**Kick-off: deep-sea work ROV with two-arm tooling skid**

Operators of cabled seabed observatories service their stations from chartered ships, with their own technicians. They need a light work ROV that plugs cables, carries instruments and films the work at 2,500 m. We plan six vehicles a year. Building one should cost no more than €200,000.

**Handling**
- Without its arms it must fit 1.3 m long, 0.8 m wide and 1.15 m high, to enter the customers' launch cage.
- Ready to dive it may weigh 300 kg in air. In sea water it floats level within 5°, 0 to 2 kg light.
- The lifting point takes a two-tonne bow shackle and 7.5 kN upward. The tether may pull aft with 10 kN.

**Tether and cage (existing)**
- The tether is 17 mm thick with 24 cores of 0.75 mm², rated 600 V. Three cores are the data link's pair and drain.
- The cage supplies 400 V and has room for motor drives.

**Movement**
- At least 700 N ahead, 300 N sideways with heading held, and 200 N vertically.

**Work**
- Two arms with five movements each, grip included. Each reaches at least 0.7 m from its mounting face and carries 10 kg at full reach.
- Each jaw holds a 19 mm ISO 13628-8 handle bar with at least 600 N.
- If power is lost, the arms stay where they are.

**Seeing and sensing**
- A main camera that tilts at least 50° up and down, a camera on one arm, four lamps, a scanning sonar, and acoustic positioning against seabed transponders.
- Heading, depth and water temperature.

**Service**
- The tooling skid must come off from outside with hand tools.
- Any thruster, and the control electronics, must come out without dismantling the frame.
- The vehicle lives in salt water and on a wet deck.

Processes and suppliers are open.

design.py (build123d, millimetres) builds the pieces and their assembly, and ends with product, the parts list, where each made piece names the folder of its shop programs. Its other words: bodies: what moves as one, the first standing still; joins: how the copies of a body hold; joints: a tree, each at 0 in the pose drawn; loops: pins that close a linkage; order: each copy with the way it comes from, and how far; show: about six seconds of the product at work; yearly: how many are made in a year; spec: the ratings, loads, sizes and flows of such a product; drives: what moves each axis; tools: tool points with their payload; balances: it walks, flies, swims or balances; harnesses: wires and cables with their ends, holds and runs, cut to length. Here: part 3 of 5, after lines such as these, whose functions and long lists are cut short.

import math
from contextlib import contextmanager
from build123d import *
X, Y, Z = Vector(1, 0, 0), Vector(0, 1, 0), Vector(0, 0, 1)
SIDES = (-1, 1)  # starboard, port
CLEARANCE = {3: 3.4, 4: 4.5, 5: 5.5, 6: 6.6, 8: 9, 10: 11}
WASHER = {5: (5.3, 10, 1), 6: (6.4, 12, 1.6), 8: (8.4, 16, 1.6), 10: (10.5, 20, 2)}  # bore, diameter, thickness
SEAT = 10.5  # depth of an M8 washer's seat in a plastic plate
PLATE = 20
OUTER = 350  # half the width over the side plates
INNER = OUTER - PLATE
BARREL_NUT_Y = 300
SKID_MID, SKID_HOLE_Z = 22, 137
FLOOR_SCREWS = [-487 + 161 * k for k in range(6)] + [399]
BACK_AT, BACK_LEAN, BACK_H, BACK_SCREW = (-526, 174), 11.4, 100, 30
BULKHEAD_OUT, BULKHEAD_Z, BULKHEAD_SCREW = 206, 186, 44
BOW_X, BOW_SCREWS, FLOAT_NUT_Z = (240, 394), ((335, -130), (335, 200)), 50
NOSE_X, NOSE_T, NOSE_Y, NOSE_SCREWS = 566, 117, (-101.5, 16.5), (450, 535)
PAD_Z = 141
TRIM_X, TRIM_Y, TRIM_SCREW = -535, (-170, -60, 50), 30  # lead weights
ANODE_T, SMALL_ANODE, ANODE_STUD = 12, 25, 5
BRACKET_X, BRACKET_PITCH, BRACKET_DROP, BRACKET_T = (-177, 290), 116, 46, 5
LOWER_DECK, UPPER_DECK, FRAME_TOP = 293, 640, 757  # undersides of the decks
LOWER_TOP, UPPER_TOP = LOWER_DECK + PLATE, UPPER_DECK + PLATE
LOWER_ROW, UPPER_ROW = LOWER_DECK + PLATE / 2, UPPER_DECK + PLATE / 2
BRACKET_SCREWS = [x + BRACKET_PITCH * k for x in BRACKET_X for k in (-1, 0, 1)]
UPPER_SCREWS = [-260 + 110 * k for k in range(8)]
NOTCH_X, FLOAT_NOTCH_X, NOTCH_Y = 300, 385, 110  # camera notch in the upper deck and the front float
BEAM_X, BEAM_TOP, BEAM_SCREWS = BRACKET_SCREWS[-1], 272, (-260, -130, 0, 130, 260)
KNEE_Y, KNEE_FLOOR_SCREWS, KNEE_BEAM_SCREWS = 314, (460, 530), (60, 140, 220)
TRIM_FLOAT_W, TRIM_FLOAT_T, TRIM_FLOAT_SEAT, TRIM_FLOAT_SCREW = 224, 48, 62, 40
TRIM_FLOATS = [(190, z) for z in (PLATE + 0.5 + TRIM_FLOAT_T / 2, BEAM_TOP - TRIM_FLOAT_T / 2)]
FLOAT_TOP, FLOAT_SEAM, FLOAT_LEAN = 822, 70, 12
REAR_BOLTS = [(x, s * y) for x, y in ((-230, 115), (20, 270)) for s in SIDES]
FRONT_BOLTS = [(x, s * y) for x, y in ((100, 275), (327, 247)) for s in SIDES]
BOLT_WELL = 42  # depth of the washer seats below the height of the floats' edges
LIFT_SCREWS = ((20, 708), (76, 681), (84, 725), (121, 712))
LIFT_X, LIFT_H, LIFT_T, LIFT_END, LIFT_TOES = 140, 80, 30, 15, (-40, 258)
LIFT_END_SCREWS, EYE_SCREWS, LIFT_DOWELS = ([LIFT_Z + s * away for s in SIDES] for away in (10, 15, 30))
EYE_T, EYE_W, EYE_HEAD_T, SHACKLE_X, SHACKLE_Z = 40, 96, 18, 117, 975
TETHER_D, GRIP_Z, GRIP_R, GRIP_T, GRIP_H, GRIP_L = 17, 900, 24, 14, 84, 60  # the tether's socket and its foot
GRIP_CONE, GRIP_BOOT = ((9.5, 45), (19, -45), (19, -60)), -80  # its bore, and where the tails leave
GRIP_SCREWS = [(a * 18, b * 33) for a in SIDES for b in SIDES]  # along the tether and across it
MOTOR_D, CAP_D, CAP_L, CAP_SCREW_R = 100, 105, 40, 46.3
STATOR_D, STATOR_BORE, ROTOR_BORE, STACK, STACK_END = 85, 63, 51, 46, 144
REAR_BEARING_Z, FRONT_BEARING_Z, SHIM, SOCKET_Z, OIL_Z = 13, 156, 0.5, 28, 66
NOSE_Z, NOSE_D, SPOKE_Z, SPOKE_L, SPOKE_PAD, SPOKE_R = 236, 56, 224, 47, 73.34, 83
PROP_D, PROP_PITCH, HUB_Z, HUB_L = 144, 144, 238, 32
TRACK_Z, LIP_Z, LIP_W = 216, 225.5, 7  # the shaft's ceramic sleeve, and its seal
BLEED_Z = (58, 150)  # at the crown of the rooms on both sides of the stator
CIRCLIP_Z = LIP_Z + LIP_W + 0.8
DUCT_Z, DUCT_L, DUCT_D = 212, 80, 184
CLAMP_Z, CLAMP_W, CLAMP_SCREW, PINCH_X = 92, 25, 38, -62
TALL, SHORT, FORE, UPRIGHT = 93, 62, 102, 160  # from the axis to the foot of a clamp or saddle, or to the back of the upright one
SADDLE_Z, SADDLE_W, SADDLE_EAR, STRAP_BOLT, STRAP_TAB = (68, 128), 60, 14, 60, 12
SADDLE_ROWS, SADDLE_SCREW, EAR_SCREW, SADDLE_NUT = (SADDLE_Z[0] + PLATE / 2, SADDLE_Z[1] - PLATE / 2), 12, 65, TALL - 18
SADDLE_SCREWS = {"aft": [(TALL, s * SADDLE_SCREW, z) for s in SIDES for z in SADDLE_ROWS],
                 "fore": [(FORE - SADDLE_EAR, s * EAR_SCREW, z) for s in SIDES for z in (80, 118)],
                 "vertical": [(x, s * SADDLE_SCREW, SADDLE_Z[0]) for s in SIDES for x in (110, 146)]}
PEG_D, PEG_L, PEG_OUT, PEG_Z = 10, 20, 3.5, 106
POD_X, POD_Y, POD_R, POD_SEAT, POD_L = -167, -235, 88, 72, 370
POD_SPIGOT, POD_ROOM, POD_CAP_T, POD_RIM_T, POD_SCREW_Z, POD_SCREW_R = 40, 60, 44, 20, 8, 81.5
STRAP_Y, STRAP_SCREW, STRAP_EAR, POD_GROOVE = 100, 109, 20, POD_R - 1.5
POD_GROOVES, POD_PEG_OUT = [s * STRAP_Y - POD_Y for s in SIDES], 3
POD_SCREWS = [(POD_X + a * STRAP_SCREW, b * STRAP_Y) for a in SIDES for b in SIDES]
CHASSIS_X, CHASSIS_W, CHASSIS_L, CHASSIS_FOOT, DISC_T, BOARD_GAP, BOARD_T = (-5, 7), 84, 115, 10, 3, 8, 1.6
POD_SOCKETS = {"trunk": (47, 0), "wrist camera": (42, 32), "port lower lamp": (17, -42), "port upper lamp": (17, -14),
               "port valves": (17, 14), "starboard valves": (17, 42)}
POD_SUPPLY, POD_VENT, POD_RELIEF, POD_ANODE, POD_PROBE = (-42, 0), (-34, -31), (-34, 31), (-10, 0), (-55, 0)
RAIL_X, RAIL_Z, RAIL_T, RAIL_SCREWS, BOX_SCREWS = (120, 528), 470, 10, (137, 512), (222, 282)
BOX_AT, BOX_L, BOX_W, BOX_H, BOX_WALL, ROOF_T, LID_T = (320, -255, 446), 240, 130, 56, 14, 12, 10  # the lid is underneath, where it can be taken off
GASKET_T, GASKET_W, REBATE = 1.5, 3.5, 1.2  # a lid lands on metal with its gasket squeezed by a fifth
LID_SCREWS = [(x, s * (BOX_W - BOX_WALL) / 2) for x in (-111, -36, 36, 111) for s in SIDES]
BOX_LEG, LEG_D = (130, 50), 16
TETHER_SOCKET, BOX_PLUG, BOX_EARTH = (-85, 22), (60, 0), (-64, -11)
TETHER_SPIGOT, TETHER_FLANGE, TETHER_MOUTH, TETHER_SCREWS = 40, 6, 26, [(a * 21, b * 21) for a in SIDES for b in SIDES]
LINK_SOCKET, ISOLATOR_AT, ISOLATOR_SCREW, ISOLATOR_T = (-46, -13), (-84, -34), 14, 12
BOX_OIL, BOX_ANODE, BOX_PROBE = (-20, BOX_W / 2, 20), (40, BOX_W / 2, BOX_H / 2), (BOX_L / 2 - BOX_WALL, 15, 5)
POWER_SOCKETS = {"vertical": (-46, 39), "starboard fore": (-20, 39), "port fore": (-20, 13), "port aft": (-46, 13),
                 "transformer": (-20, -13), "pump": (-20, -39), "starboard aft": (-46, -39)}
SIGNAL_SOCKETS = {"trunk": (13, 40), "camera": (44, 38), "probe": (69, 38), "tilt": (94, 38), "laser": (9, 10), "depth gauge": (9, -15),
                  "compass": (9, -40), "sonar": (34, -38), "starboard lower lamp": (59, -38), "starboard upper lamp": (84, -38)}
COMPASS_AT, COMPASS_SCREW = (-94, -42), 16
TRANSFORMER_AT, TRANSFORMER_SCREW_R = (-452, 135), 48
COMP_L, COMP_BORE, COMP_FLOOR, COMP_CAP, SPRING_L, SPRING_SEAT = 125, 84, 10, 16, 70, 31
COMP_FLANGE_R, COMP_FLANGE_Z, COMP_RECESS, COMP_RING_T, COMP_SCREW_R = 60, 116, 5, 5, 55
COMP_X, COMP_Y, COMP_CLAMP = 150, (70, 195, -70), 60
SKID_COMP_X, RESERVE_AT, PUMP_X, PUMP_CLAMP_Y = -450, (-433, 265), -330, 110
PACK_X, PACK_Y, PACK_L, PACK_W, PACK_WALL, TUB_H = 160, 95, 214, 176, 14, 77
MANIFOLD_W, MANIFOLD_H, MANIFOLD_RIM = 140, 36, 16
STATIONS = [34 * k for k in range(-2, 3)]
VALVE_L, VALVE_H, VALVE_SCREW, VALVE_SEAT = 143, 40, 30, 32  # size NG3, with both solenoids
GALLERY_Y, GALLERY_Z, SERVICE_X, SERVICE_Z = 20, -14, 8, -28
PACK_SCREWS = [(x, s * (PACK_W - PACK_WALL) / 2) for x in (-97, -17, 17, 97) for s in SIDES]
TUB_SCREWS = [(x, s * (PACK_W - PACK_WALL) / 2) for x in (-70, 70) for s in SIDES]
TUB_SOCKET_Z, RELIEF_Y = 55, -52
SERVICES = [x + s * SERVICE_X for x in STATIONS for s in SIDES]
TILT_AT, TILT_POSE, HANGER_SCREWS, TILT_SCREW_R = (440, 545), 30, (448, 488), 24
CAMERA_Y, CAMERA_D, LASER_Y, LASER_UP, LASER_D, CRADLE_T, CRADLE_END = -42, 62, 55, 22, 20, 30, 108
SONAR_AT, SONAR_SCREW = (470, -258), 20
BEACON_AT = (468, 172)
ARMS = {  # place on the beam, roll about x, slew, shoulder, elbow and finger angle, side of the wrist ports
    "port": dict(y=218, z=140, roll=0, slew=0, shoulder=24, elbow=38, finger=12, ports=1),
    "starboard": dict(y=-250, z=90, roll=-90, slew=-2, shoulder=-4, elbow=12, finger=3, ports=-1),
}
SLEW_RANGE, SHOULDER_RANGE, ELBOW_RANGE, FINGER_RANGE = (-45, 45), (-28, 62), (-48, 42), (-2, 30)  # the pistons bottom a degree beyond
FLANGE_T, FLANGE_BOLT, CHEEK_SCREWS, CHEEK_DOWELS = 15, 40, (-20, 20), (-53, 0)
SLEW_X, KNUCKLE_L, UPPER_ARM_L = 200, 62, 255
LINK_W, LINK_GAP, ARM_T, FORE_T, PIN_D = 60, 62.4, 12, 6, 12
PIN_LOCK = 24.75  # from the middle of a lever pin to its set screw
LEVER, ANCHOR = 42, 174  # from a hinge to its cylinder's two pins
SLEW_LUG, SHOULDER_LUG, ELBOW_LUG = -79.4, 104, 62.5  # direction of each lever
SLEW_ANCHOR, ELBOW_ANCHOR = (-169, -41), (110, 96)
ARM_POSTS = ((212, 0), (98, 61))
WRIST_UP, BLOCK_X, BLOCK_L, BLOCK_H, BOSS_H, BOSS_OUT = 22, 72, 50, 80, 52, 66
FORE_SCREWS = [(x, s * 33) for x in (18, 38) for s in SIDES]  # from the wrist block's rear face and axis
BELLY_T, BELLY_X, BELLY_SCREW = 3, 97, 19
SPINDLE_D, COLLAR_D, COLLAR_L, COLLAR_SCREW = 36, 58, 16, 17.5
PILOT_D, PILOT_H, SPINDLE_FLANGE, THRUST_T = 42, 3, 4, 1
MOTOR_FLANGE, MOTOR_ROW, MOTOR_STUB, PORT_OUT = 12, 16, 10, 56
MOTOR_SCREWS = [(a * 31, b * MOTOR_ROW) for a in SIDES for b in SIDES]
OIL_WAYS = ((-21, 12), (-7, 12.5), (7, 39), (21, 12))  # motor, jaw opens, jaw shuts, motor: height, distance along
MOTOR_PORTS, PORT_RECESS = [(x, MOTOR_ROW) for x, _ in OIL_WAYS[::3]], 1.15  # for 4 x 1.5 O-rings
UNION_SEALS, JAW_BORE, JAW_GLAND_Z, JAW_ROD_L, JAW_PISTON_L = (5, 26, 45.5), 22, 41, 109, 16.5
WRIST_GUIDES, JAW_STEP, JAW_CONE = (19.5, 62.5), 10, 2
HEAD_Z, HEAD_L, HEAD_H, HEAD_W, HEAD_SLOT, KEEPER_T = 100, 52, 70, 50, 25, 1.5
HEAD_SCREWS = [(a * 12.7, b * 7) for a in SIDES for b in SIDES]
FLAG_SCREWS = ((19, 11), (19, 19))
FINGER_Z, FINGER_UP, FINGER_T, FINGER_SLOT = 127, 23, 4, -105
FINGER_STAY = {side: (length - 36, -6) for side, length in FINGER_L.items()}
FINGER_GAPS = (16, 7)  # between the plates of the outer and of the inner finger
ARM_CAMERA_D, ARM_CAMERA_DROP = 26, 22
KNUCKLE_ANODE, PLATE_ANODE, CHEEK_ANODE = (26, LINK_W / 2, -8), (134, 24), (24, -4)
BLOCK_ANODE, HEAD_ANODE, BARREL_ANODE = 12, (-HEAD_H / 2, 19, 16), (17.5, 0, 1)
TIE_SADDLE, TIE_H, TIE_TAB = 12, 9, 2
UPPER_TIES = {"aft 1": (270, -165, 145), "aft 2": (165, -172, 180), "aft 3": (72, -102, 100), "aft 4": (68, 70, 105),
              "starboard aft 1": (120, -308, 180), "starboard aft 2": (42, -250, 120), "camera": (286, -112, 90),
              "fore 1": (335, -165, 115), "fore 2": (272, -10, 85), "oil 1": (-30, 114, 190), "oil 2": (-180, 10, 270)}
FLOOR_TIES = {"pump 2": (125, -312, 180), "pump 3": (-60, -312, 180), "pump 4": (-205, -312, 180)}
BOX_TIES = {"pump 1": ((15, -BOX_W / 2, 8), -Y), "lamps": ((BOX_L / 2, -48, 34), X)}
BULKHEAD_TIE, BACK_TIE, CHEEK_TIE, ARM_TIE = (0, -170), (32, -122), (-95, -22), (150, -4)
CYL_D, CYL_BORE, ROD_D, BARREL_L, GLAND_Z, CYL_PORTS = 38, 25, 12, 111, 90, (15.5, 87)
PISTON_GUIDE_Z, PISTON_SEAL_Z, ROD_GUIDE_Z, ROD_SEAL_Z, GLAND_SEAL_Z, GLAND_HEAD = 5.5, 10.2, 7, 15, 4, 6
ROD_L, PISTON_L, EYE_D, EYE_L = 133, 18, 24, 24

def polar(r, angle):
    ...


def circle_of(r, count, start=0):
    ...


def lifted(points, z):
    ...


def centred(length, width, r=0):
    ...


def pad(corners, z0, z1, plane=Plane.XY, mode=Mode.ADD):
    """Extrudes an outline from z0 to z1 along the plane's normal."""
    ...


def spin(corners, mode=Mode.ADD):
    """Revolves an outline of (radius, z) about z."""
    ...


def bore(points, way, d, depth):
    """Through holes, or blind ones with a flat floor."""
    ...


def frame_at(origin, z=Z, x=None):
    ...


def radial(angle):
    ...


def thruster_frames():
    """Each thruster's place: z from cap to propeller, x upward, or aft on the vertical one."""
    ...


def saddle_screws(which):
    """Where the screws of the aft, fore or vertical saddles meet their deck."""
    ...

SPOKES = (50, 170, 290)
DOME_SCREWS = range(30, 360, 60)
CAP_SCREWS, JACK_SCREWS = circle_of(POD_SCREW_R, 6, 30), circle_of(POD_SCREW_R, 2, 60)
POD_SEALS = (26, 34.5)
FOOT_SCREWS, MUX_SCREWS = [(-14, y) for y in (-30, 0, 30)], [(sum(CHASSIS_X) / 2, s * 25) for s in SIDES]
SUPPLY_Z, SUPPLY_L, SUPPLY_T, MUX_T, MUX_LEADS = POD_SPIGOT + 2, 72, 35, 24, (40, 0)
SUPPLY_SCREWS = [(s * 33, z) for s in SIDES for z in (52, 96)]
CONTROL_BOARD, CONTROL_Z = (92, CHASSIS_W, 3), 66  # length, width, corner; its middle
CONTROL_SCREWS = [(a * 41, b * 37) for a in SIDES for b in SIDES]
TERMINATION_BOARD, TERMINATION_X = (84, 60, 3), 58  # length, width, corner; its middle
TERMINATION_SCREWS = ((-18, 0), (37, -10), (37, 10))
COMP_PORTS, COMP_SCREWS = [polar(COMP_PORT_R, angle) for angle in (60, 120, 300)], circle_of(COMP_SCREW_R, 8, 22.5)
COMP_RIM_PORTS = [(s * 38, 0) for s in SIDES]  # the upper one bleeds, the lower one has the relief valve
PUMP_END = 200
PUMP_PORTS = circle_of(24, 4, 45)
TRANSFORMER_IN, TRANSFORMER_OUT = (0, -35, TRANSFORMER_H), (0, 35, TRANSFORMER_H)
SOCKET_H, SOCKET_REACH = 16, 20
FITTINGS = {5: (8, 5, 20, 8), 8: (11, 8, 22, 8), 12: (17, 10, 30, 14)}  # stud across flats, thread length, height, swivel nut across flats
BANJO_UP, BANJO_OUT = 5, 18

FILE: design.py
def make_tether_socket():
    """z runs along the tether toward the bend restrictor, x away from the foot."""
    with BuildPart() as socket:
        spin([(0, GRIP_CONE[-1][1]), (GRIP_R - 0.5, GRIP_CONE[-1][1], -1), (GRIP_R - 0.5, GRIP_CONE[0][1], -4), (0, GRIP_CONE[0][1])])
        pad(centred(GRIP_H, GRIP_L, 6), -GRIP_R, GRIP_T - GRIP_R, Plane.YZ)
        spin([(0, GRIP_CONE[0][1]), *GRIP_CONE, (0, GRIP_CONE[-1][1])], Mode.SUBTRACT)
        bore([(-GRIP_R, y, z) for z, y in GRIP_SCREWS], X, CLEARANCE[8], GRIP_T)
    return socket.part


def make_tether_potting():
    """The aramid braid, spread and cast in a cone of resin that wedges in the socket, between the moulded bend restrictor and the boot of the two tails."""
    with BuildPart() as potting:
        spin([(0, 150), (11, 150), (17, GRIP_CONE[0][1]), *GRIP_CONE, (17, GRIP_BOOT), (0, GRIP_BOOT)])
    return potting.part


# ---------------------------------------------------------------- places, in the order of assembly

PLACES, SCREWS, BODIES, STEPS = {}, {}, {"vehicle": []}, [[]]
JOINS, JOINTS, LOOPS, DRIVES, TOOLS = [], [], [], [], []
PORTS = {}  # where a cable or hose ends: copy, point, way out
TIES = {}  # each tie mount's copy and frame
LEAD_WAYS = {}  # points of each thruster's leads


def listed(v):
    return [round(c, 10) for c in v]


class Bench:
    """A frame and a body in which copies are placed; each placing is a step of the order."""

    def __init__(self, frame=Location(), body="vehicle"):
        self.frame, self.body = frame, body

    def at(self, place=Location(), body=None):
        return Bench(self.frame * place, body or self.body)

    def point(self, *p):
        return listed((self.frame * Pos(*p)).position)

    def way(self, v):
        return listed((self.frame * Pos(v)).position - self.frame.position)

    def step(self, names, source, travel):
        """`source` is the way the copies come from, or a list of moves from their place outward."""
        if isinstance(source, list):
            STEPS[-1].append({"put": names, "path": [self.way(move) for move in source]})
        else:
            STEPS[-1].append({"put": names} if source is None else {"put": names, "from": self.way(source), "travel": travel})

    def place(self, piece, place=Location()):
        PLACES.setdefault(piece, []).append(self.frame * place)
        BODIES.setdefault(self.body, []).append(f"{piece}-{len(PLACES[piece])}")
        return BODIES[self.body][-1]

    def put(self, piece, place=Location(), source=None, travel=60, **joins):
        names = [self.place(piece, p) for p in (place if isinstance(place, list) else [place])]
        self.step(names, source, travel)
        JOINS.extend([name, other, kind] for kind, others in joins.items() for other in ([others] if isinstance(others, str) else others) for name in names)
        return names if isinstance(place, list) else names[0]

    def screws(self, kind, m, length, points, way):
        name = f"{kind} screw M{m}x{length}"
        SCREWS[name] = kind, m, length
        return self.put(name, [frame_at(p, -way) for p in points], -way, length + 15)

    def bolts(self, kind, m, length, points, way):
        """Screws with a loose washer under each head."""
        self.put(f"Washer M{m}", [frame_at(p, -way) for p in points], -way, 15)
        self.screws(kind, m, length, [Vector(p) - way * WASHER[m][2] for p in points], way)

    @contextmanager
    def group(self, name, source=None, travel=300):
        STEPS.append([])
        yield self
        steps = STEPS.pop()
        STEPS[-1].append({"group": name, "steps": steps})
        self.step([f"@{name}"], source, travel)

    def joint(self, name, kind, on, axis, span=None, pose=0):
        JOINTS.append({"name": name, "type": kind, "on": on.body, "moves": self.body, "at": self.point(0, 0, 0), "axis": self.way(axis)})
        if span:
            JOINTS[-1]["range"] = [round(end - pose, 2) for end in span]

    def port(self, name, copy, at, out):
        PORTS[name] = {"on": copy, "at": self.point(at), "out": self.way(out)}

    def socket(self, name, at, out, piece="Signal connector"):
        copy = self.put(piece, frame_at(at, out), out)
        self.port(name, copy, Vector(at) + out * SOCKET_H, out)
        return copy

    def tie_mount(self, name, at, out, along):
        mount = self.at(frame_at(at, out, along))
        TIES[name] = mount.put("Tie mount", Location(), Z, 20), mount
        mount.screws("Button", 4, 10, [(0, 0, TIE_TAB)], -Z)

    def anode(self, at, out):
        self.put("Anode", frame_at(at, out), out)
        self.screws("Button", 6, 20, [Vector(at) + out * ANODE_T], -out)

    def button_anode(self, at, out):
        self.put("Button anode", frame_at(at, out), out, 12)

    def press_nuts(self, points, out, plate):
        self.put("Press nut", [frame_at(p, out) for p in points], out, 25, press=plate)

    def through_bolt(self, m, length, at, way, grip):
        self.screws("Sems", m, length, [Vector(at) - way * grip / 2], way)
        for piece, along in ((f"Washer M{m}", grip / 2), (f"Lock nut M{m}", grip / 2 + WASHER[m][2])):
            self.put(piece, frame_at(Vector(at) + way * along, way), way, 20)

    def leak_probe(self, name, place, wall):
        probe = self.at(place)
        probe.port(name, probe.put("Leak probe", Location(), Z, 20, glue=wall), (7, 0, 3), X)

    def banjo(self, name):
        self.port(name, self.put("Banjo", Location(), Z), (BANJO_OUT, 0, BANJO_UP), X)

    def hose_ends(self, m, spots, out):
        copies = self.put(f"Hose end M{m}", [frame_at(at, out) for at in spots.values()], out, 20)
        for (name, at), copy in zip(spots.items(), copies):
            self.port(name, copy, Vector(at) + out * FITTINGS[m][2], out)


def drive(joint, by, rated, peak, speed, brake=False):
    # There are no brakes yet: the valves' seats hold hinges and jaws, and a worm holds the camera, but a loaded wrist may creep until it has its brake
    DRIVES.append({"joint": joint, "by": list(by), "rated": rated, "peak": peak, "speed": speed, "brake": brake})


def fit_clamp(bench, z, held, source, travel):
    bench.put("Short clamp", Pos(0, 0, z), source, travel, clamp=held)
    bench.screws("Sems", 5, 35, [(PINCH_X, 17, z)], -Y)


def bolt_clamp(bench, z):
    bench.screws("Sems", 8, 30, [(SHORT + PLATE - SEAT, s * CLAMP_SCREW, z) for s in SIDES], -X)


def fit_saddle(bench, name, kind, source):
    with bench.group(f"{name} saddle", source, 60):
        saddle = bench.put(f"{kind.capitalize()} saddle")
        bench.put("Saddle peg", frame_at((MOTOR_D / 2 - PEG_OUT, 0, PEG_Z), X), -X, press=saddle)
        if kind == "aft":
            for s, z in zip(SIDES, SADDLE_ROWS):
                bench.put("Barrel nut", [frame_at((SADDLE_NUT, k * SADDLE_SCREW, z), -s * Z, Y) for k in SIDES], s * Z, 30)


def fit_straps(bench, housing, way):
    for s in SIDES:
        bench.put("Thruster strap", frame_at((0, 0, CLAMP_Z), s * Z, X), s * Y)
    bench.through_bolt(6, 100, (STRAP_BOLT, 0, CLAMP_Z), way, SADDLE_W + 2 * STRAP_TAB)
    bench.through_bolt(5, 45, (PINCH_X, 0, CLAMP_Z), way, 34)


def fit_bearing(fixed, turning, size, z, source, shaft):
    rings = [turning.place(f"Bearing {size} inner ring", Pos(0, 0, z)), fixed.place(f"Bearing {size} outer ring", Pos(0, 0, z))]
    fixed.step(rings, source, 140)
    JOINS.append([rings[0], shaft, "press"])
    return rings[1]


def fit_thruster(name):
    """Direct drive in oil; the shim is chosen to leave up to 0.1 mm of end play. The one lip faces the oil, and bears only the compensator's 0.7 bar at any depth."""
    fixed = Bench(thruster_frames()[name])
    turning = fixed.at(body=f"{name} propeller")
    kind = name.split()[-1]
    side, turn = {"starboard aft": (1, 0), "port aft": (-1, 180), "starboard fore": (1, 270), "port fore": (-1, 270), "vertical": (1, 180)}[name]  # of hose and connector
    cap, mount, shell = (fixed.at(Rot(0, 0, angle)) for angle in (turn, 180 * (kind == "fore"), 180 * (kind == "vertical")))
    if kind == "aft":
        fit_saddle(mount, name, kind, -X)
        mount.screws("Sems", 8, 40, [Vector(p) + X * (PLATE - SEAT) for p in SADDLE_SCREWS[kind]], -X)
    with mount.group(f"{name} thruster", -Z if kind == "vertical" else -X, 520):
        housing = shell.put({"starboard aft": "Green thruster housing", "port aft": "Red thruster housing"}.get(name, "Thruster housing"))
        stator = fixed.put("Stator", Pos(0, 0, STACK_END - STACK), -Z, 130, glue=housing)
        with turning.group(f"{name} rotor", -Z):
            shaft = turning.put("Thruster shaft")
            rotor = turning.put("Rotor", Pos(0, 0, STACK_END - STACK - 2), Z, 200, glue=shaft)
            JOINS.append([fit_bearing(fixed, turning, 6002, FRONT_BEARING_Z, Z, shaft), housing, "press"])
            turning.put("Seal track", Location(), Z, 80, glue=shaft)
            turning.put("Bearing shim", Pos(0, 0, REAR_BEARING_Z + 8), -Z)
            fit_bearing(fixed, turning, 6001, REAR_BEARING_Z, -Z, shaft)
        fixed.put("Shaft seal", frame_at((0, 0, LIP_Z + LIP_W), -Z), Z, 80, press=housing)
        fixed.put("Circlip", Pos(0, 0, CIRCLIP_Z), Z, snap=housing)
        face = MOTOR_D / 2 - 1
        if kind == "vertical":  # filled from below, and bled through its cap
            shell.at(frame_at((face, 0, BLEED_Z[1]), X, Z * 0.3 - Y)).banjo(f"{name} oil")
            for out, z in ((X, BLEED_Z[0]), (Y, OIL_Z)):
                shell.put("Oil plug M5", frame_at(out * face + Z * z, out), out)
        else:
            shell.hose_ends(5, {f"{name} oil": (0, side * face, OIL_Z)}, side * Y)
            shell.put("Bleed screw", [frame_at((face, 0, z), X) for z in BLEED_Z], X)
        shell.put("Oil plug M5", frame_at((0, -side * face, OIL_Z), -side * Y), -side * Y)
        with cap.group(f"{name} cap", -Z, 70):
            cap.put({"aft": "Thruster cap", "fore": "Black thruster cap", "vertical": "Vertical thruster cap"}[kind])
            if kind == "vertical":
                cap.put("Bleed screw", frame_at((0, 0, 3), -Z), -Z)
            cap.put("Cap seal", Pos(0, 0, CAP_L + 7), Z)
            socket = cap.socket(f"{name} thruster", (0, CAP_D / 2 - 1.5, SOCKET_Z), Y, "Power connector")
        cap.port(f"{name} insert", socket, (0, CAP_D / 2 - 20.5, SOCKET_Z + 5), Z)
        cap.port(f"{name} winding", stator, (*polar(36, 250), STACK_END - STACK - 5.5), -Z)
        LEAD_WAYS[name] = [cap.point(*polar(r, angle), z) for r, angle, z in ((33, 60, 52), (38, 0, 62), (38, -60, 70))]
        fixed.screws("Cap", 4, 45, lifted(circle_of(CAP_SCREW_R, 4, 45), 5), Z)
        turning.put("Drive pin", frame_at((-14, 0, HUB_Z + 4.5), X), X, press=shaft)
        turning.put("Left propeller" if name.startswith("port") else "Right propeller", Pos(0, 0, HUB_Z), Z)
        turning.put("Washer M10", Pos(0, 0, HUB_Z + HUB_L), Z)
        turning.put("Lock nut M10", Pos(0, 0, HUB_Z + HUB_L + 2), Z)
        for angle in SPOKES:
            shell.put("Spoke", frame_at(radial(angle) * SPOKE_PAD + Z * SPOKE_Z, -radial(angle)), radial(angle), 10)
        shell.put("Duct" if kind == "aft" else "Black duct", Pos(0, 0, DUCT_Z), Z, 100)
        for angle in SPOKES:
            shell.screws("Sems", 5, 65, [radial(angle) * SPOKE_R + Z * SPOKE_Z], -radial(angle))
        if kind != "aft":
            fit_saddle(mount, name, kind, X)
            fit_straps(mount, housing, side * Y)
    if kind == "aft":
        fit_straps(mount, housing, side * Y)
    else:
        mount.screws("Sems", 8, 30 if kind == "fore" else 80, SADDLE_SCREWS[kind], X if kind == "fore" else Z)
    turning.at(Pos(0, 0, FRONT_BEARING_Z)).joint(f"{name} thruster", "hinge", fixed, Z)
    drive(f"{name} thruster", (stator, rotor), 4.8, 13, 12000)


def fit_compensator(name, frame, users, angled=False):
    """The spring keeps the oil 0.7 bar above the sea when full, and 0.35 bar when 160 cm3 have gone to its users.
    It is pumped full through its self-sealing coupling while the bleed screws at its own and its users' high points let the air out."""
    top = COMP_L + 1 + COMP_CAP
    with Bench(frame).group(f"{name} compensator", -X) as bench:
        body = bench.put("Compensator body")
        bench.put("Compensator spring", Pos(0, 0, COMP_FLOOR), Z, 130)
        with bench.group(f"{name} piston", Z, 130):
            piston = bench.put("Compensator piston", Pos(0, 0, COMP_FLOOR + SPRING_L))
            bench.put("Level rod", Location(), -Z, press=piston)
        bench.put("Diaphragm", Pos(0, 0, COMP_L), Z)
        bench.put("Compensator cap", Pos(0, 0, COMP_L + 1), Z)
        bench.put("Compensator ring", Pos(0, 0, COMP_FLANGE_Z - COMP_RING_T), -Z, 130)
        bench.screws("Cap", 4, 35, lifted(COMP_SCREWS, top), -Z)
        fit_clamp(bench, COMP_CLAMP, body, -Z, 90)
        bench.put("Fill coupling", Pos(0, 0, top), Z)
        for piece, at in zip(("Oil relief valve", "Bleed screw"), sorted(COMP_RIM_PORTS, key=lambda p: bench.point(*p)[2])):
            bench.put(piece, Pos(*at, top), Z)
        for user, at in zip(users, lifted(COMP_PORTS, top)):
            if user is None:
                bench.put("Oil plug M5", Pos(*at), Z)
            elif angled:
                bench.at(frame_at(at, Z, Y)).banjo(user)
            else:
                bench.hose_ends(5, {user: at}, Z)
    bolt_clamp(bench, COMP_CLAMP)


FUNCTIONS = ("slew", "shoulder", "elbow", "wrist", "jaw")

def fit_valve_pack(side, s):
    """Stands on its tub, with the ten service ports outboard."""
    pack = Bench(frame_at((PACK_X, s * PACK_Y, PLATE + TUB_H), -Z, -s * X))
    with pack.group(f"{side} valve pack", s * X):
        pack.put("Manifold")
        pack.put("Port relief valve", [frame_at((x, -MANIFOLD_W / 2, SERVICE_Z), -Y, Z) for x in SERVICES], -Y)
        valves = pack.put("Valve", [Pos(x, 0, 0) for x in STATIONS], Z)
        pack.screws("Cap", 4, 40, [(x, k * VALVE_SCREW, VALVE_SEAT) for x in STATIONS for k in SIDES], -Z)
        pack.put("Valve board", Pos(0, 0, VALVE_H), Z, solder=valves)
        with pack.group(f"{side} tub", Z, 80) as tub:
            tub.put("Valve tub")
            tub.put("Tub gasket", Pos(0, 0, REBATE - GASKET_T), -Z)
            socket = tub.socket(f"{side} pack", (s * PACK_L / 2, 0, TUB_SOCKET_Z), s * X)
            tub.port(f"{side} pack insert", socket, (s * (PACK_L / 2 - SOCKET_REACH), 0, TUB_SOCKET_Z), -s * X)
            tub.put("Oil plug M12", frame_at((-s * PACK_L / 2, 0, TUB_SOCKET_Z), -s * X), -s * X)
            tub.anode((0, PACK_W / 2, TUB_H / 2), Y)
        pack.screws("Cap", 5, 25, lifted(PACK_SCREWS, 6 - MANIFOLD_RIM), Z)
        pack.put("Oil plug M12", [frame_at((-s * PACK_L / 2, k * GALLERY_Y, GALLERY_Z), -s * X) for k in SIDES], -s * X)
        pack.hose_ends(12, {f"{side} {line}": (s * PACK_L / 2, k * GALLERY_Y, GALLERY_Z) for k, line in zip(SIDES, ("supply", "return"))}, s * X)
        pack.hose_ends(8, {f"{side} {function} valve {line}": (s * (x + k * SERVICE_X), MANIFOLD_W / 2, SERVICE_Z)
                           for function, x in zip(FUNCTIONS, STATIONS) for k, line in zip(SIDES, "AB")}, Y)
    pack.screws("Sems", 8, 30, lifted(TUB_SCREWS, TUB_H + PLATE - SEAT), -Z)


def fit_eye(bench, seat, across, sleeves):
    """Two bearings in a cylinder's eye: on each side a sleeve of that name, or a plain bush."""
    for s, sleeve in zip(SIDES, sleeves):
        bench.put(sleeve or "Eye bush", frame_at((0, s * (across / 2 - (0 if sleeve else 1.8))), s * Y), s * Y, 20, press=seat)


def fit_cylinder(name, parent, child, rear, eye, ports, source, tails, sleeves):
    """rear and eye are the pins' places in the parent's frame, and `sleeves` what each has; the ports face toward `ports`;
    `tails` turns each port's banjo from the rod's direction (None: a straight end)."""
    line = Vector(eye) - Vector(rear)
    along = line.normalized()
    barrel = parent.at(frame_at(rear, along, ports - along * ports.dot(along)), f"{name} barrel")
    rod = barrel.at(Pos(0, 0, line.length), f"{name} rod")
    with parent.group(f"{name} cylinder", source, 150):
        piston = rod.put("Piston rod")
        rod.put("Piston seal", Pos(0, 0, PISTON_SEAL_Z - ROD_L), -Z)
        rod.put("Split piston guide ring", Pos(0, 0, PISTON_GUIDE_Z - ROD_L), -Z, snap=piston)
        with barrel.at(Pos(0, 0, GLAND_Z)).group(f"{name} gland", Z, 130) as gland:
            nut = gland.put("Cylinder gland")
            gland.put("Gland seal", Pos(0, 0, GLAND_SEAL_Z), -Z)
            gland.put("Rod seal", Pos(0, 0, ROD_SEAL_Z), Z)
            gland.put("Split rod guide ring", Pos(0, 0, ROD_GUIDE_Z), -Z, snap=nut)
            gland.put("Rod wiper", Pos(0, 0, BARREL_L - GLAND_Z + GLAND_HEAD), Z, press=nut)
        tube = barrel.put("Cylinder barrel", Location(), -Z, 130)
        fit_eye(barrel, tube, CYL_D, sleeves[0])
        barrel.button_anode(BARREL_ANODE, X)
        fit_eye(rod, rod.put("Rod eye", Location(), Z), EYE_D, sleeves[1])
        for z, line_name, tail in zip(CYL_PORTS, "AB", tails):
            mouth = barrel.at(frame_at((CYL_D / 2 - 1, 0, z), X, Z) * Rot(0, 0, tail or 0))
            if tail is None:
                mouth.hose_ends(5, {f"{name} {line_name}": (0, 0, 0)}, Z)
            else:
                mouth.banjo(f"{name} {line_name}")
    barrel.joint(f"{name} barrel", "hinge", parent, Y)
    rod.joint(f"{name} stroke", "slide", barrel, Z, (ROD_L + 12, ROD_L + GLAND_Z - PISTON_L), line.length)
    LOOPS.append({"between": [rod.body, child.body], "at": rod.point(0, 0, 0), "axis": rod.way(Y)})
    drive(f"{name} stroke", (tube, piston), 4150, 4150, 15, True)  # rod side, less the seals' friction


def fit_pin(bench, at, axis):
    """A pivot pin through both plates of a link."""
    at, half = Vector(at), LINK_GAP / 2 + ARM_T
    bench.put("Pivot pin", frame_at(at + axis * half, axis), axis, 110)
    bench.put("Lock nut M10", frame_at(at - axis * half, -axis), -axis, 20)


def fit_bushes(bench, at, axis, seats):
    for s, seat in zip(SIDES, seats):
        bench.put("Flanged bush", frame_at(Vector(at) + axis * s * LINK_W / 2, s * axis), s * axis, 20, press=seat)


def jaw_pin(angle):
    return FINGER_Z + FINGER_UP * math.tan(math.radians(angle + FINGER_SLOT + 90))


def fit_hand(side, block, angle):
    hand = block.at(body=f"{side} hand")
    piston = hand.at(Pos(0, 0, jaw_pin(angle)), f"{side} jaw piston")
    block.put("Thrust washer", Pos(0, 0, BLOCK_L + PILOT_H), Z)
    with hand.group(f"{side} spindle", Z, 80):
        spindle = hand.put("Wrist spindle")
        for z in reversed(UNION_SEALS):
            hand.put("Union seal", Pos(0, 0, z), -Z)
        hand.put("Thrust washer", Pos(0, 0, BLOCK_L + PILOT_H + THRUST_T + SPINDLE_FLANGE), Z)
        for s, z in zip(SIDES, WRIST_GUIDES):
            hand.put("Split guide ring", Pos(0, 0, z), s * Z, snap=spindle)
        with piston.group(f"{side} jaw piston", Z, 110):
            rod = piston.put("Jaw piston")
            piston.put("Jaw seal", Pos(0, 0, JAW_PISTON_L / 2 - JAW_ROD_L), -Z)
        with hand.at(Pos(0, 0, JAW_GLAND_Z)).group(f"{side} jaw gland", Z, 110) as gland:
            bush = gland.put("Jaw gland")
            gland.put("Jaw seal", Pos(0, 0, GLAND_SEAL_Z), -Z)
            gland.put("Rod seal", Pos(0, 0, ROD_SEAL_Z), -Z)
            gland.put("Rod wiper", Pos(0, 0, HEAD_Z - JAW_GLAND_Z), Z, press=bush)
    block.put("Wrist collar", Pos(0, 0, BLOCK_L), Z, 100)
    block.screws("Cap", 4, 25, [(a * COLLAR_SCREW, b * COLLAR_SCREW, BLOCK_L + COLLAR_L) for a in SIDES for b in SIDES], -Z)
    if side == "starboard":
        hand.put("Neck guard", Pos(0, 0, HEAD_Z - 29), Z, 80, press=spindle)
    head = hand.put("Jaw head", Pos(0, 0, HEAD_Z), Z)
    hand.screws("Cap", 4, 16, lifted(HEAD_SCREWS, HEAD_Z + 5), -Z)
    hand.at(Pos(0, 0, HEAD_Z)).button_anode(HEAD_ANODE, -X)
    for s, gap, which in zip(SIDES, FINGER_GAPS, ("Outer", "Inner")):
        name = f"{side} {which.lower()} finger"
        finger = hand.at(frame_at((s * FINGER_UP, 0, FINGER_Z), s * Y, Z) * Rot(0, 0, angle), name)
        with hand.group(name, Z, 80):
            plate_name = "Finger plate" if side == "starboard" else "Black finger plate"
            plate = finger.put(plate_name, Pos(0, 0, -gap / 2 - FINGER_T))
            hub, stay = finger.put(f"{which} finger hub", Location(), Z, press=plate), finger.put(f"{which} finger stay", Pos(*FINGER_STAY[side]), Z, weld=plate)
            finger.put(plate_name, Pos(0, 0, gap / 2), Z, press=hub, weld=stay)
        finger.joint(name, "hinge", hand, Z, FINGER_RANGE, angle)
        LOOPS.append({"type": "slot", "between": [name, piston.body], "at": piston.point(0, 0, 0), "axis": hand.way(Y), "along": finger.way(radial(FINGER_SLOT))})
    piston.put("Jaw pin", frame_at((0, -22.5, 0), Y), Y, press=rod)
    for s in SIDES:
        hand.put("Jaw cover" if side == "starboard" else "Black jaw cover", frame_at((0, s * (HEAD_W + KEEPER_T) / 2 + KEEPER_T / 2, HEAD_Z), -Y, X), s * Y)
    for piece, s, travel in (("Finger pin", -1, 80), ("Lock nut M6", 1, 20)):
        hand.put(piece, [frame_at((k * FINGER_UP, s * (HEAD_W / 2 + KEEPER_T), FINGER_Z), s * Y) for k in SIDES], s * Y, travel)
    if side == "starboard":
        flag = hand.at(frame_at((HEAD_H / 2, 0, HEAD_Z), X, Y))
        flag.put("Wrist flag", Location(), Z)
        flag.screws("Cap", 3, 8, lifted(FLAG_SCREWS, KEEPER_T), -Z)
    hand.joint(f"{side} wrist", "hinge", block, Z)  # endless, through the rotary union
    piston.joint(f"{side} jaw", "slide", hand, Z, [jaw_pin(a) for a in FINGER_RANGE], jaw_pin(angle))
    drive(f"{side} jaw", (spindle, rod), 2950, 2950, 8, True)  # 700 N or more on a handle bar in the V
    TOOLS.append({"on": head, "at": hand.point(0, 0, FINGER_Z + FINGER_STAY[side][0]), "payload_kg": 10})
    return hand


LINKS = {}


def fit_arm(side, y, z, roll, slew, shoulder, elbow, finger, ports):
    base = Bench(Pos(BEAM_X + PLATE / 2 + SLEW_X, y, z) * Rot(roll, 0, 0))
    knuckle = base.at(Rot(0, 0, slew), f"{side} knuckle")
    to_upper, to_fore = Pos(KNUCKLE_L, 0, 0) * Rot(0, -shoulder, 0), Pos(UPPER_ARM_L, 0, 0) * Rot(0, -elbow, 0)
    upper = knuckle.at(to_upper, f"{side} upper arm")
    fore = upper.at(to_fore, f"{side} forearm")
    block = fore.at(frame_at((BLOCK_X, 0, WRIST_UP), X, -ports * Z))
    flange = base.at(frame_at((-SLEW_X, 0, 0), X, Y))
    in_plane = lambda p: Vector(p[0], 0, p[1])
    shoulder_lug, elbow_lug = in_plane(polar(LEVER, SHOULDER_LUG)) + X * KNUCKLE_L, in_plane(polar(LEVER, ELBOW_LUG))
    bushes, short, long = (None, None), ("Short sleeve",) * 2, ("Long sleeve",) * 2
    with base.group(f"{side} arm", X, 200):
        foot = flange.put("Base flange")
        flange.put("Cheek dowel", [Pos(a, s * (LINK_GAP + ARM_T) / 2, FLANGE_T - 10) for a in CHEEK_DOWELS for s in SIDES], Z, 20, press=foot)
        base.put("Base cheek", [Pos(0, 0, LINK_GAP / 2), Pos(0, 0, -LINK_GAP / 2 - ARM_T)], X)
        for s, name in zip(SIDES, ("under", "over")):
            base.tie_mount(f"{side} {name}", (*CHEEK_TIE, s * (LINK_GAP / 2 + ARM_T)), s * Z, X)
        flange.screws("Cap", 8, 25, [(a, s * (LINK_GAP + ARM_T) / 2, 9) for a in CHEEK_SCREWS for s in SIDES], Z)
        with knuckle.group(f"{side} knuckle", X, 80):
            fork = knuckle.put("Knuckle")
            knuckle.button_anode(KNUCKLE_ANODE, Y)
            fit_bushes(knuckle, (0, 0), Z, [fork] * 2)
            fit_bushes(knuckle, (KNUCKLE_L, 0), Y, [fork] * 2)
        fit_pin(base, (0, 0), -Z)
        fit_cylinder(f"{side} slew", base, knuckle, SLEW_ANCHOR, polar(LEVER, SLEW_LUG + slew), -Y, -Y, (None, 160), (short, bushes))
        fit_pin(base, SLEW_ANCHOR, -Z)
        knuckle.put("Lever pin", Pos(*polar(LEVER, SLEW_LUG), -LINK_W / 2), Z, 80)
        knuckle.screws("Set", 5, 6, [Vector(*polar(LEVER, SLEW_LUG), PIN_LOCK) - Y * (PIN_D / 2 + 6)], Y)
        fit_cylinder(f"{side} shoulder", knuckle, upper, shoulder_lug, (to_upper * Pos(ANCHOR, 0, 0)).position, Z, Z, (None, 160), (bushes, long))
        knuckle.put("Lever pin", frame_at(shoulder_lug - Y * LINK_W / 2, Y), Y, 80)
        knuckle.screws("Set", 5, 6, [shoulder_lug + Y * PIN_LOCK + Z * (PIN_D / 2 + 6)], -Z)
        with upper.group(f"{side} upper arm", X):
            plates = [upper.put("Upper arm plate", frame_at((0, -LINK_GAP / 2), -Y, X))]
            upper.button_anode(in_plane(PLATE_ANODE) - Y * (LINK_GAP / 2 + 3), Y)
            upper.put("Arm post", [frame_at(in_plane(p) - Y * LINK_GAP / 2, Y) for p in ARM_POSTS], Y)
            plates.append(upper.put("Upper arm plate", frame_at((0, LINK_GAP / 2 + ARM_T), -Y, X), Y))
            upper.button_anode(in_plane(PLATE_ANODE) + Y * (LINK_GAP / 2 + 3), -Y)
            for s in SIDES:
                upper.screws("Button", 8, 25, [in_plane(p) + Y * s * (LINK_GAP / 2 + ARM_T) for p in ARM_POSTS], -s * Y)
        fit_pin(upper, (0, 0), ports * Y)
        fit_pin(upper, (ANCHOR, 0), ports * Y)
        with upper.group(f"{side} forearm", X + Z * 0.5):
            casing = block.put("Wrist block")
            block.button_anode((-ports * BLOCK_H / 2, 0, BLOCK_ANODE), -ports * X)
            block.put("Oil plug M5", [frame_at((x, BOSS_OUT, along), Y) for x, along in OIL_WAYS], Y)
            hand = fit_hand(side, block, finger)
            block.put("Port seal", [Pos(*p, PORT_RECESS / 2) for p in MOTOR_PORTS], -Z)
            motor = [block.place("Wrist motor"), hand.place("Wrist motor shaft")]
            block.step(motor, -Z, 40)
            block.screws("Cap", 5, 20, lifted(MOTOR_SCREWS, -MOTOR_FLANGE), Z)
            sides = [fore.put("Forearm cheek", frame_at((0, s * (LINK_W - FORE_T) / 2 + FORE_T / 2), -Y, X), s * Y) for s in SIDES]
            for s in SIDES:
                fore.screws("Button", 5, 16, [(BLOCK_X + x, s * LINK_W / 2, WRIST_UP + up) for x, up in FORE_SCREWS], -s * Y)
                fore.button_anode(in_plane(CHEEK_ANODE) + Y * s * (LINK_W / 2 - FORE_T), -s * Y)
            fit_bushes(fore, (0, 0), Y, sides)
            lines = ("wrist A", "jaw A", "jaw B", "wrist B")
            block.hose_ends(5, {f"{side} {line}": (x, PORT_OUT, 0) for line, (x, _) in zip(lines, OIL_WAYS)}, -Z)
            for line in lines:  # these ends feed motor and jaw through the block's oil ways
                PORTS[f"{side} {line}"].update(drawn=PORTS[f"{side} {line}"]["on"], on=casing)
            belly = fore.at(Pos(0, 0, WRIST_UP - BLOCK_H / 2 - BELLY_T))
            belly.put("Belly plate", Location(), -Z)
            if side == "port":
                camera = belly.at(frame_at((BELLY_X, 0, -ARM_CAMERA_DROP), X, Z))
                with camera.group("wrist camera", -X, 80):
                    camera.put("Wrist camera mount")
                    camera.port("wrist camera", camera.put("Wrist camera", Location(), Z), (0, 0, -35), -Z)
                    camera.screws("Set", 5, 8, [(-ARM_CAMERA_D / 2 - 8, 0)], X)
                camera.screws("Cap", 4, 55, [(-21, s * BELLY_SCREW) for s in SIDES], X)
            else:
                belly.screws("Button", 4, 12, [(BELLY_X, s * BELLY_SCREW) for s in SIDES], Z)
            fit_cylinder(f"{side} elbow", upper, fore, in_plane(ELBOW_ANCHOR), (to_fore * Pos(elbow_lug)).position, Z, Z - X, (90 * ports, 90 * ports),
                         (short, (None, "Short sleeve")))
            collar = frame_at(elbow_lug + Y * (LINK_W / 2 - FORE_T), -Y, Z)
            fore.put("Set collar", collar, Z + X * 0.5)
            fore.put("Lever pin", frame_at(elbow_lug - Y * LINK_W / 2, Y), -ports * Y, 80)
            fore.at(collar).screws("Set", 6, 8, [(PIN_D / 2 + 8, 0, 6)], -X)
        fit_pin(upper, (UPPER_ARM_L, 0), ports * Y)
        fit_pin(upper, in_plane(ELBOW_ANCHOR), ports * Y)
    flange.bolts("Cap", 10, 35, [(a * FLANGE_BOLT, b * FLANGE_BOLT, -PLATE) for a in SIDES for b in SIDES], Z)
    knuckle.joint(f"{side} slew", "hinge", base, Z, SLEW_RANGE, slew)
    upper.joint(f"{side} shoulder", "hinge", knuckle, -Y, SHOULDER_RANGE, shoulder)
    fore.joint(f"{side} elbow", "hinge", upper, -Y, ELBOW_RANGE, elbow)
    drive(f"{side} wrist", motor, 10, 10, 120, True)  # the union's seals take 5 N m
    LINKS[side] = base, upper, plates


SHOP = Bench()


def side_frame(s, out=OUTER, thick=PLATE):
    """The place of a plate drawn in side view, with its outer face at `out` from the middle."""
    return frame_at((0, out if s > 0 else thick - out, 0), -Y, X)


def fit_barrel_nuts(xs, z):
    SHOP.put("Barrel nut", [Pos(x, s * BARREL_NUT_Y, z) for x in xs for s in SIDES], Z, 30)


def fit_deck_ties(ties, z, out):
    for name, (x, y, heading) in ties.items():
        SHOP.tie_mount(name, (x, y, z), out, radial(heading))


def fit_floor_float(piece, place, screws, nuts_from):
    with SHOP.group(f"{piece.lower()} {len(PLACES.get(piece, ())) + 1}", X):
        block = SHOP.put(piece, place)
        SHOP.put("Barrel nut", [frame_at((*p, FLOAT_NUT_Z), -nuts_from, Z.cross(nuts_from)) for p in screws], nuts_from, 90)
    SHOP.screws("Sems", 8, 50, lifted(screws, SEAT), Z)
    return block


def fit_skid():
    SHOP.put("Skid floor")
    fit_barrel_nuts(FLOOR_SCREWS, PLATE / 2)
    fit_deck_ties(FLOOR_TIES, PLATE, Z)
    fit_floor_float("Bow float", frame_at((0, 0, 0), X, Y), BOW_SCREWS, X)
    SHOP.put("Arm beam", frame_at((BEAM_X - PLATE / 2, 0, 0), X, Y), X)
    SHOP.anode((BEAM_X - PLATE / 2, ARMS["starboard"]["y"], ARMS["starboard"]["z"]), -X)
    blocks = [fit_floor_float("Nose float", side_frame(1, y + NOSE_T / 2), [(x, y) for x in NOSE_SCREWS], -Y) for y in NOSE_Y]
    SHOP.put("Rubbing pad", Pos(NOSE_X, NOSE_Y[0] - NOSE_T / 2, PAD_Z), X - Y, glue=blocks[0])
    for y, z in TRIM_FLOATS:
        trim = Bench(frame_at((BEAM_X + PLATE / 2, y, z), X, Y))
        trim.put("Trim float", Location(), Z, 160)
        trim.screws("Sems", 8, 80, [(s * TRIM_FLOAT_SCREW, 0, TRIM_FLOAT_SEAT) for s in SIDES], -Z)
    SHOP.screws("Sems", 8, 25, [(BEAM_X, y, SEAT) for y in BEAM_SCREWS], Z)
    for side, arm in ARMS.items():
        fit_arm(side, **arm)
    SHOP.put("Beam knee", side_frame(1, KNEE_Y + PLATE / 2), Y)
    SHOP.screws("Sems", 8, 30, [(x, KNEE_Y, SEAT) for x in KNEE_FLOOR_SCREWS], Z)
    SHOP.screws("Button", 8, 40, [(BEAM_X - PLATE / 2, KNEE_Y, z) for z in KNEE_BEAM_SCREWS], X)
    for s, side in zip(SIDES, ("starboard", "port")):
        fit_valve_pack(side, s)
    with Bench(frame_at((PUMP_X, 0, PLATE + SHORT), Y, -Z)).group("pump", -X) as pump:
        unit = pump.put("Pump unit")
        for s in SIDES:
            fit_clamp(pump, s * PUMP_CLAMP_Y, unit, s * Z, 120)
        pump.socket("pump motor", (0, 0, -170), -Z, "Power connector")
        pump.hose_ends(5, {"pump oil": (-30, 0, -170)}, -Z)
        pump.hose_ends(12, {f"pump {k}": p for k, p in enumerate(lifted(PUMP_PORTS, PUMP_END))}, Z)
    for s in SIDES:
        bolt_clamp(pump, s * PUMP_CLAMP_Y)
    # Two compensators hold 320 cm3 for the arms, of which depth and cold take 150 and the rods 45.
    fit_compensator("skid", frame_at((SKID_COMP_X, COMP_CLAMP, PLATE + SHORT), -Y, -Z), ("pump feed", None, "reserve oil"))
    fit_compensator("reserve", frame_at((RESERVE_AT[0] + COMP_CLAMP, RESERVE_AT[1], PLATE + SHORT), -X, -Z), ("reserve feed", None, None), angled=True)
    with Bench(Pos(*TRANSFORMER_AT, PLATE)).group("transformer", Z) as pot:
        pot.put("Transformer")
        pot.socket("transformer", TRANSFORMER_IN, Z, "Power connector")
        pot.socket("transformer out", TRANSFORMER_OUT, Z, "Supply connector")
    pot.screws("Sems", 8, 25, lifted(circle_of(TRANSFORMER_SCREW_R, 3), SEAT - PLATE), Z)
    bolts = [(TRIM_X, y + s * TRIM_SCREW) for y in TRIM_Y for s in SIDES]
    SHOP.put("Trim weight", [Pos(TRIM_X, y, PLATE) for y in TRIM_Y], Z, 160)
    SHOP.screws("Sems", 8, 45, lifted(bolts, SEAT), Z)
    for piece, z in (("Washer M8", 2 * PLATE), ("Lock nut M8", 2 * PLATE + WASHER[8][2])):
        SHOP.put(piece, [Pos(*p, z) for p in bolts], Z, 20)
    for s in SIDES:
        with SHOP.group("port skid side" if s > 0 else "starboard skid side", s * Y, 60):
            SHOP.press_nuts([(x, s * INNER, LOWER_ROW - BRACKET_DROP) for x in BRACKET_SCREWS[:-1]], -s * Y, SHOP.put("Skid side", side_frame(s)))
        SHOP.bolts("Button", 8, 60, [(x, s * OUTER, PLATE / 2) for x in FLOOR_SCREWS], -s * Y)
        back = Bench(Pos(BACK_AT[0], 0, BACK_AT[1]) * Rot(0, BACK_LEAN - 90, 0))
        if s < 0:
            with back.group("skid back", Y, 60):
                back.put("Skid back", Pos(0, 0, -PLATE / 2))
                back.tie_mount("back", (*BACK_TIE, PLATE / 2), Z, Y)
            SHOP.put("Skid bulkhead", [frame_at((SKID_MID + k * (BULKHEAD_OUT + PLATE / 2), 0, BULKHEAD_Z), -k * X, Z) for k in SIDES], Y, 2 * OUTER)
            SHOP.tie_mount("valves", (SKID_MID - BULKHEAD_OUT - PLATE / 2, -BULKHEAD_TIE[1], BULKHEAD_Z), -X, -Z)
            SHOP.put("Skid float", Pos(SKID_MID, 0, BULKHEAD_Z), Y, 2 * OUTER)
        SHOP.bolts("Button", 6, 35, [(SKID_MID + a * BULKHEAD_OUT, s * OUTER, BULKHEAD_Z + b * BULKHEAD_SCREW) for a in SIDES for b in SIDES], -s * Y)
        back.bolts("Button", 8, 40, [(k * BACK_SCREW, s * OUTER) for k in SIDES], -s * Y)


def fit_pod_closure(end, piece):
    closure = end.put(piece)
    for z in POD_SEALS:
        end.put("Pod seal", Pos(0, 0, z), Z)
    return closure


def fit_board(bench, piece, screws):
    """The bench lies on the face that carries the board."""
    bench.put("Spacer M3", [Pos(*p) for p in screws], Z, 20)
    bench.put(piece, Pos(0, 0, BOARD_GAP), Z)
    bench.screws("Cap", 3, 16, lifted(screws, BOARD_GAP + BOARD_T), -Z)


def fit_pod_chassis(cap):
    """It reaches 146 mm into the tube, and so comes out with the cap while the pod stays in the frame."""
    plate = fit_pod_closure(cap, "Pod cap")
    for name, at in {**POD_SOCKETS, "supply": POD_SUPPLY}.items():
        socket = cap.socket(f"pod {name}", (*at, -POD_CAP_T), -Z, {"supply": "Supply connector", "trunk": "Pod trunk connector"}.get(name, "Pod connector"))
        cap.port(f"pod {name} insert", socket, (*at, 0), Z)
    for piece, at in (("Vent plug", POD_VENT), ("Pod relief valve", POD_RELIEF), ("Small anode", POD_ANODE)):
        cap.put(piece, frame_at((*at, -POD_CAP_T), -Z), -Z)
    cap.screws("Cap", 6, 35, [(*POD_ANODE, -POD_CAP_T - SMALL_ANODE)], Z)
    cap.leak_probe("pod leak insert", frame_at((*POD_PROBE, 0), Z, -Y), plate)
    with cap.group("chassis plate", Z):  # on heat paste, as is the power supply
        cap.put("Chassis plate")
        fit_board(cap.at(frame_at((CHASSIS_X[1], 0, CONTROL_Z), X, Z)), "Control board", CONTROL_SCREWS)
    cap.screws("Cap", 5, 20, lifted(FOOT_SCREWS, CHASSIS_FOOT), -Z)
    supply = cap.put("Power supply", Location(), -X)
    cap.port("supply in", supply, (-25, -25, SUPPLY_Z), -Z)
    cap.port("supply out", supply, (CHASSIS_X[0], CHASSIS_W / 2 + 7, SUPPLY_Z + SUPPLY_L / 2), X)
    cap.screws("Cap", 4, 45, [(CHASSIS_X[0] - SUPPLY_T, y, z) for y, z in SUPPLY_SCREWS], X)
    cap.put("Chassis disc", Pos(0, 0, CHASSIS_L), Z)
    cap.port("multiplexer", cap.put("Video multiplexer", Pos(0, 0, CHASSIS_L + DISC_T), Z), (*MUX_LEADS, CHASSIS_L + DISC_T), -Z)
    cap.screws("Cap", 4, 40, lifted(MUX_SCREWS, CHASSIS_L + DISC_T + MUX_T), -Z)


def fit_pod():
    """Its seals are tried with a vacuum through the vent before each dive."""
    pod = Bench(frame_at((POD_X, POD_Y, LOWER_TOP + POD_R), Y, Z))
    cap = pod.at(frame_at((0, 0, POD_L), -Z, X))
    saddles = pod.put("Pod saddle", [Pos(0, 0, z - PLATE / 2) * Rot(0, 0, 180) for z in POD_GROOVES], X)
    pod.put("Pod peg", frame_at((POD_PEG_OUT - POD_GROOVE, 0, POD_GROOVES[0]), -X), X, press=saddles[0])
    with pod.group("pod", X):
        tube = pod.put("Pod tube")
        with pod.group("pod dome", -Z, 60):
            fit_pod_closure(pod, "Pod dome")
        with cap.group("pod chassis", -Z):
            fit_pod_chassis(cap)
        cap.screws("Cap", 6, 35, lifted(CAP_SCREWS, -POD_RIM_T), Z)
        for angle in DOME_SCREWS:
            pod.screws("Button", 5, 22, [radial(angle) * POD_R + Z * POD_SCREW_Z], -radial(angle))
    pod.put("Pod strap", [Pos(0, 0, z - PLATE / 2) for z in POD_GROOVES], X, 120)
    SHOP.screws("Sems", 8, 130, lifted(POD_SCREWS, LOWER_TOP + POD_R + STRAP_EAR), -Z)


def fit_junction_box():
    """The tether's 400 V leads go straight to the power connectors' sleeved solder cups.
    Its link has a connector of its own, and reaches the board, which has only 24 V and signals, through an isolator."""
    box, roof, inserts = Bench(Pos(*BOX_AT)), BOX_H - ROOF_T, BOX_H - SOCKET_REACH
    with box.group("junction box", Z):
        shell = box.put("Junction box")
        box.hose_ends(5, {"junction box oil": BOX_OIL}, Y)
        box.anode(BOX_ANODE, Y)
        for piece, sockets in (("Power connector", POWER_SOCKETS), ("Link connector", {"line": LINK_SOCKET}), ("Signal connector", SIGNAL_SOCKETS)):
            for name, at in sockets.items():
                socket = box.socket(f"box {name}", (*at, BOX_H), Z, "Trunk connector" if name == "trunk" else piece)
                box.port(f"box {name} insert", socket, (*at, inserts), -Z)
        inlet = box.at(Pos(*TETHER_SOCKET, BOX_H))
        tether = inlet.put("Tether connector", Location(), Z)
        inlet.screws("Cap", 4, 12, lifted(TETHER_SCREWS, TETHER_FLANGE), -Z)
        inlet.port("box tether", tether, (0, 0, TETHER_MOUTH), Z)
        for name, at in zip((*POWER_SOCKETS, "earth"), reversed(circle_of(13, 8, 135))):
            inlet.port(f"tether {name}", tether, (*at, -SOCKET_REACH), -Z)
        barrier = box.at(frame_at((*ISOLATOR_AT, roof), -Z, X))
        isolator = barrier.put("Link isolator", Location(), Z)
        barrier.screws("Cap", 3, 16, [(s * ISOLATOR_SCREW, 0, ISOLATOR_T - 2) for s in SIDES], -Z)
        for s, name in zip(SIDES, ("isolator in", "isolator out")):
            barrier.port(name, isolator, (s * 6, s * 5, ISOLATOR_T), Z)
        box.put("Oil plug M5", Pos(*BOX_PLUG, BOX_H), Z)
        box.port("earth screw", box.screws("Cap", 4, 6, [(*BOX_EARTH, roof - 0.8)], Z)[0], (*BOX_EARTH, roof), -X)
        box.leak_probe("box leak insert", frame_at(BOX_PROBE, -X, -Y), shell)
        fit_board(box.at(frame_at((TERMINATION_X, 0, roof), -Z, X)), "Termination board", TERMINATION_SCREWS)
        box.put("Lid gasket", Pos(0, 0, REBATE - GASKET_T), -Z)
        box.put("Junction lid", Pos(0, 0, -LID_T), -Z)
        box.screws("Cap", 5, 16, lifted(LID_SCREWS, 6 - LID_T), Z)
        box.put("Oil plug M5", frame_at((*BOX_PLUG, -LID_T), -Z), -Z)
        for name, (at, out) in BOX_TIES.items():
            box.tie_mount(name, at, out, -Z)
        compass = box.at(Pos(*COMPASS_AT, BOX_H))
        compass.port("compass", compass.put("Compass", Location(), Z), (0, 0, 52), Z)
        compass.screws("Cap", 4, 40, [(s * COMPASS_SCREW, 0, 34) for s in SIDES], -Z)
        SHOP.put("Rail", Pos(0, 0, RAIL_Z) * side_frame(-1, INNER, RAIL_T), -Y)
        SHOP.screws("Button", 6, 18, [(x, -INNER, RAIL_Z) for x in BOX_SCREWS], Y)
        box.screws("Set", 6, 20, [(*BOX_LEG, -11)], Z)
        box.put("Box leg", Pos(*BOX_LEG, LOWER_TOP - BOX_AT[2]), -Z)
    box.screws("Sems", 8, 25, [(*BOX_LEG, LOWER_DECK + SEAT - BOX_AT[2])], Z)


CRADLE = Bench(Pos(TILT_AT[0], 0, TILT_AT[1]) * Rot(0, 90 + TILT_POSE, 0), "camera cradle")


def fit_camera_tilt():
    axle = Bench(frame_at((TILT_AT[0], -NOTCH_Y - PLATE, TILT_AT[1]), -Y, X))
    with SHOP.group("camera tilt", -Z):
        SHOP.put("Camera hanger", side_frame(-1, NOTCH_Y + PLATE))
        actuator = [axle.place("Tilt actuator"), CRADLE.place("Tilt actuator shaft", frame_at((0, -NOTCH_Y - PLATE), -Y, X))]
        axle.step(actuator, Z, 60)
        axle.port("tilt", actuator[0], (-46, 30, 35), -X)
        axle.screws("Sems", 5, 25, lifted(circle_of(TILT_SCREW_R, 3, 30), 6 - PLATE), Z)
        with CRADLE.group("camera cradle", Y, 40):
            cradle = CRADLE.put("Camera cradle")
            CRADLE.put("Cradle pin", frame_at((0, CRADLE_END - 20), Y), Y, press=cradle)
            CRADLE.step([CRADLE.place("Camera", Pos(0, CAMERA_Y)), CRADLE.place("Camera glass", Pos(0, CAMERA_Y, 82))], Z, 110)
            CRADLE.port("tilting camera", "Camera-1", (0, CAMERA_Y, -80), -Z)
            CRADLE.port("tilting laser", CRADLE.put("Laser pointer", Pos(-LASER_UP, LASER_Y), Z, 110), (-LASER_UP, LASER_Y, -80), -Z)
            CRADLE.screws("Set", 5, 8, [(-CAMERA_D / 2 - 8, CAMERA_Y), (-LASER_UP - LASER_D / 2 - 8, LASER_Y), (-PIN_D / 2 - 8, CRADLE_END - 10)], X)
        CRADLE.screws("Set", 5, 8, [(-13, 10 - CRADLE_END)], X)
        with SHOP.group("port hanger", Y, 60):
            hanger = SHOP.put("Camera hanger", side_frame(1, NOTCH_Y + PLATE))
            SHOP.put("Flanged bush", frame_at((TILT_AT[0], NOTCH_Y, TILT_AT[1]), -Y), -Y, press=hanger)
    SHOP.screws("Sems", 8, 30, [(x, s * (NOTCH_Y + PLATE / 2), UPPER_TOP - SEAT) for x in HANGER_SCREWS for s in SIDES], -Z)
    CRADLE.joint("camera tilt", "hinge", SHOP, Y, (-60, 60), TILT_POSE)
    drive("camera tilt", actuator, 10, 14, 15, True)


def fit_upper_deck():
    SHOP.press_nuts(lifted(saddle_screws("vertical"), UPPER_DECK), -Z, SHOP.put("Upper deck", Pos(0, 0, UPPER_DECK)))
    fit_barrel_nuts(UPPER_SCREWS, UPPER_ROW)
    fit_deck_ties(UPPER_TIES, UPPER_DECK, -Z)
    fit_thruster("starboard aft")
    fit_thruster("port aft")
    fit_compensator("fore", frame_at((COMP_X - COMP_CLAMP, COMP_Y[0], UPPER_DECK - SHORT), X, Z), ("starboard fore feed", None, "port fore feed"))
    fit_compensator("aft", frame_at((COMP_X + COMP_CLAMP, COMP_Y[1], UPPER_DECK - SHORT), -X, Z), ("starboard aft feed", "port aft feed", "vertical feed"))
    fit_compensator("box", frame_at((COMP_X - COMP_CLAMP, COMP_Y[2], UPPER_DECK - SHORT), X, Z), (None, "junction box feed", None))  # shares no oil with a shaft seal
    fit_camera_tilt()
    sonar = Bench(Pos(*SONAR_AT, UPPER_DECK - PLATE))
    sonar.put("Sonar block", Location(), -Z)
    sonar.port("sonar", sonar.put("Sonar", Location(), -Z, 160), (-42, 0, -16), -X)
    sonar.screws("Sems", 8, 45, [(0, s * SONAR_SCREW, 2 * PLATE - SEAT) for s in SIDES], -Z)
    SHOP.step([SHOP.place(piece, Pos(*BEACON_AT, UPPER_DECK)) for piece in ("Beacon", "Beacon transducer")], -Z, 180)
    SHOP.screws("Sems", 8, 25, [(*BEACON_AT, UPPER_TOP - SEAT)], -Z)

def fit_lift_beam():
    with SHOP.group("lift beam", Z, 120):
        SHOP.put("Lift beam", frame_at((LIFT_X - LIFT_T / 2, 0, 0), X, Y))
        for s, side in zip(SIDES, ("starboard", "port")):
            with SHOP.group(f"{side} lift end", s * Y, 60):
                plate = SHOP.put("Lift end plate", side_frame(s, INNER, LIFT_END))
                SHOP.put("Lift dowel", [frame_at((LIFT_X, s * INNER, z), -s * Y) for z in LIFT_DOWELS], -s * Y, press=plate)
            SHOP.screws("Button", 8, 30, [(LIFT_X, s * (INNER - 5), z) for z in LIFT_END_SCREWS], -s * Y)
        SHOP.put("Lifting eye", frame_at((LIFT_X, 0, 0), -Y, X), Z, 100)
        SHOP.screws("Cap", 10, 110, [(LIFT_X - EYE_W / 2, 0, z) for z in EYE_SCREWS], X)
        SHOP.put("Lock nut M10", [frame_at((LIFT_X + EYE_W / 2, 0, z), X) for z in EYE_SCREWS], X, 20)
    for s in SIDES:
        SHOP.bolts("Button", 8, 35, [(x, s * OUTER, z) for x, z in LIFT_SCREWS], -s * Y)
    for piece, bolts in (("Rear float", REAR_BOLTS), ("Front float", FRONT_BOLTS)):
        SHOP.put(piece, Pos(0, 0, UPPER_TOP), Z, 320)
        SHOP.put("Float washer", [Pos(*p, FLOAT_TOP - BOLT_WELL) for p in bolts], Z)
        SHOP.screws("Cap", 10, 160, lifted(bolts, FLOAT_TOP - BOLT_WELL + 2.5), -Z)
        for x, y in bolts:
            way_in = [-Z * 24, -X * 160 if x < 0 else Vector(-80, math.copysign(160, y))]
            SHOP.put("Washer M10", Pos(x, y, UPPER_DECK - 2), way_in)
            SHOP.put("Lock nut M10", frame_at((x, y, UPPER_DECK - 2), -Z), way_in)
    SHOP.anode((SHACKLE_X, -EYE_T / 2, GRIP_Z), -Y)


GRIP = Bench(frame_at((SHACKLE_X, EYE_T / 2 + GRIP_R, GRIP_Z), -X, Y))
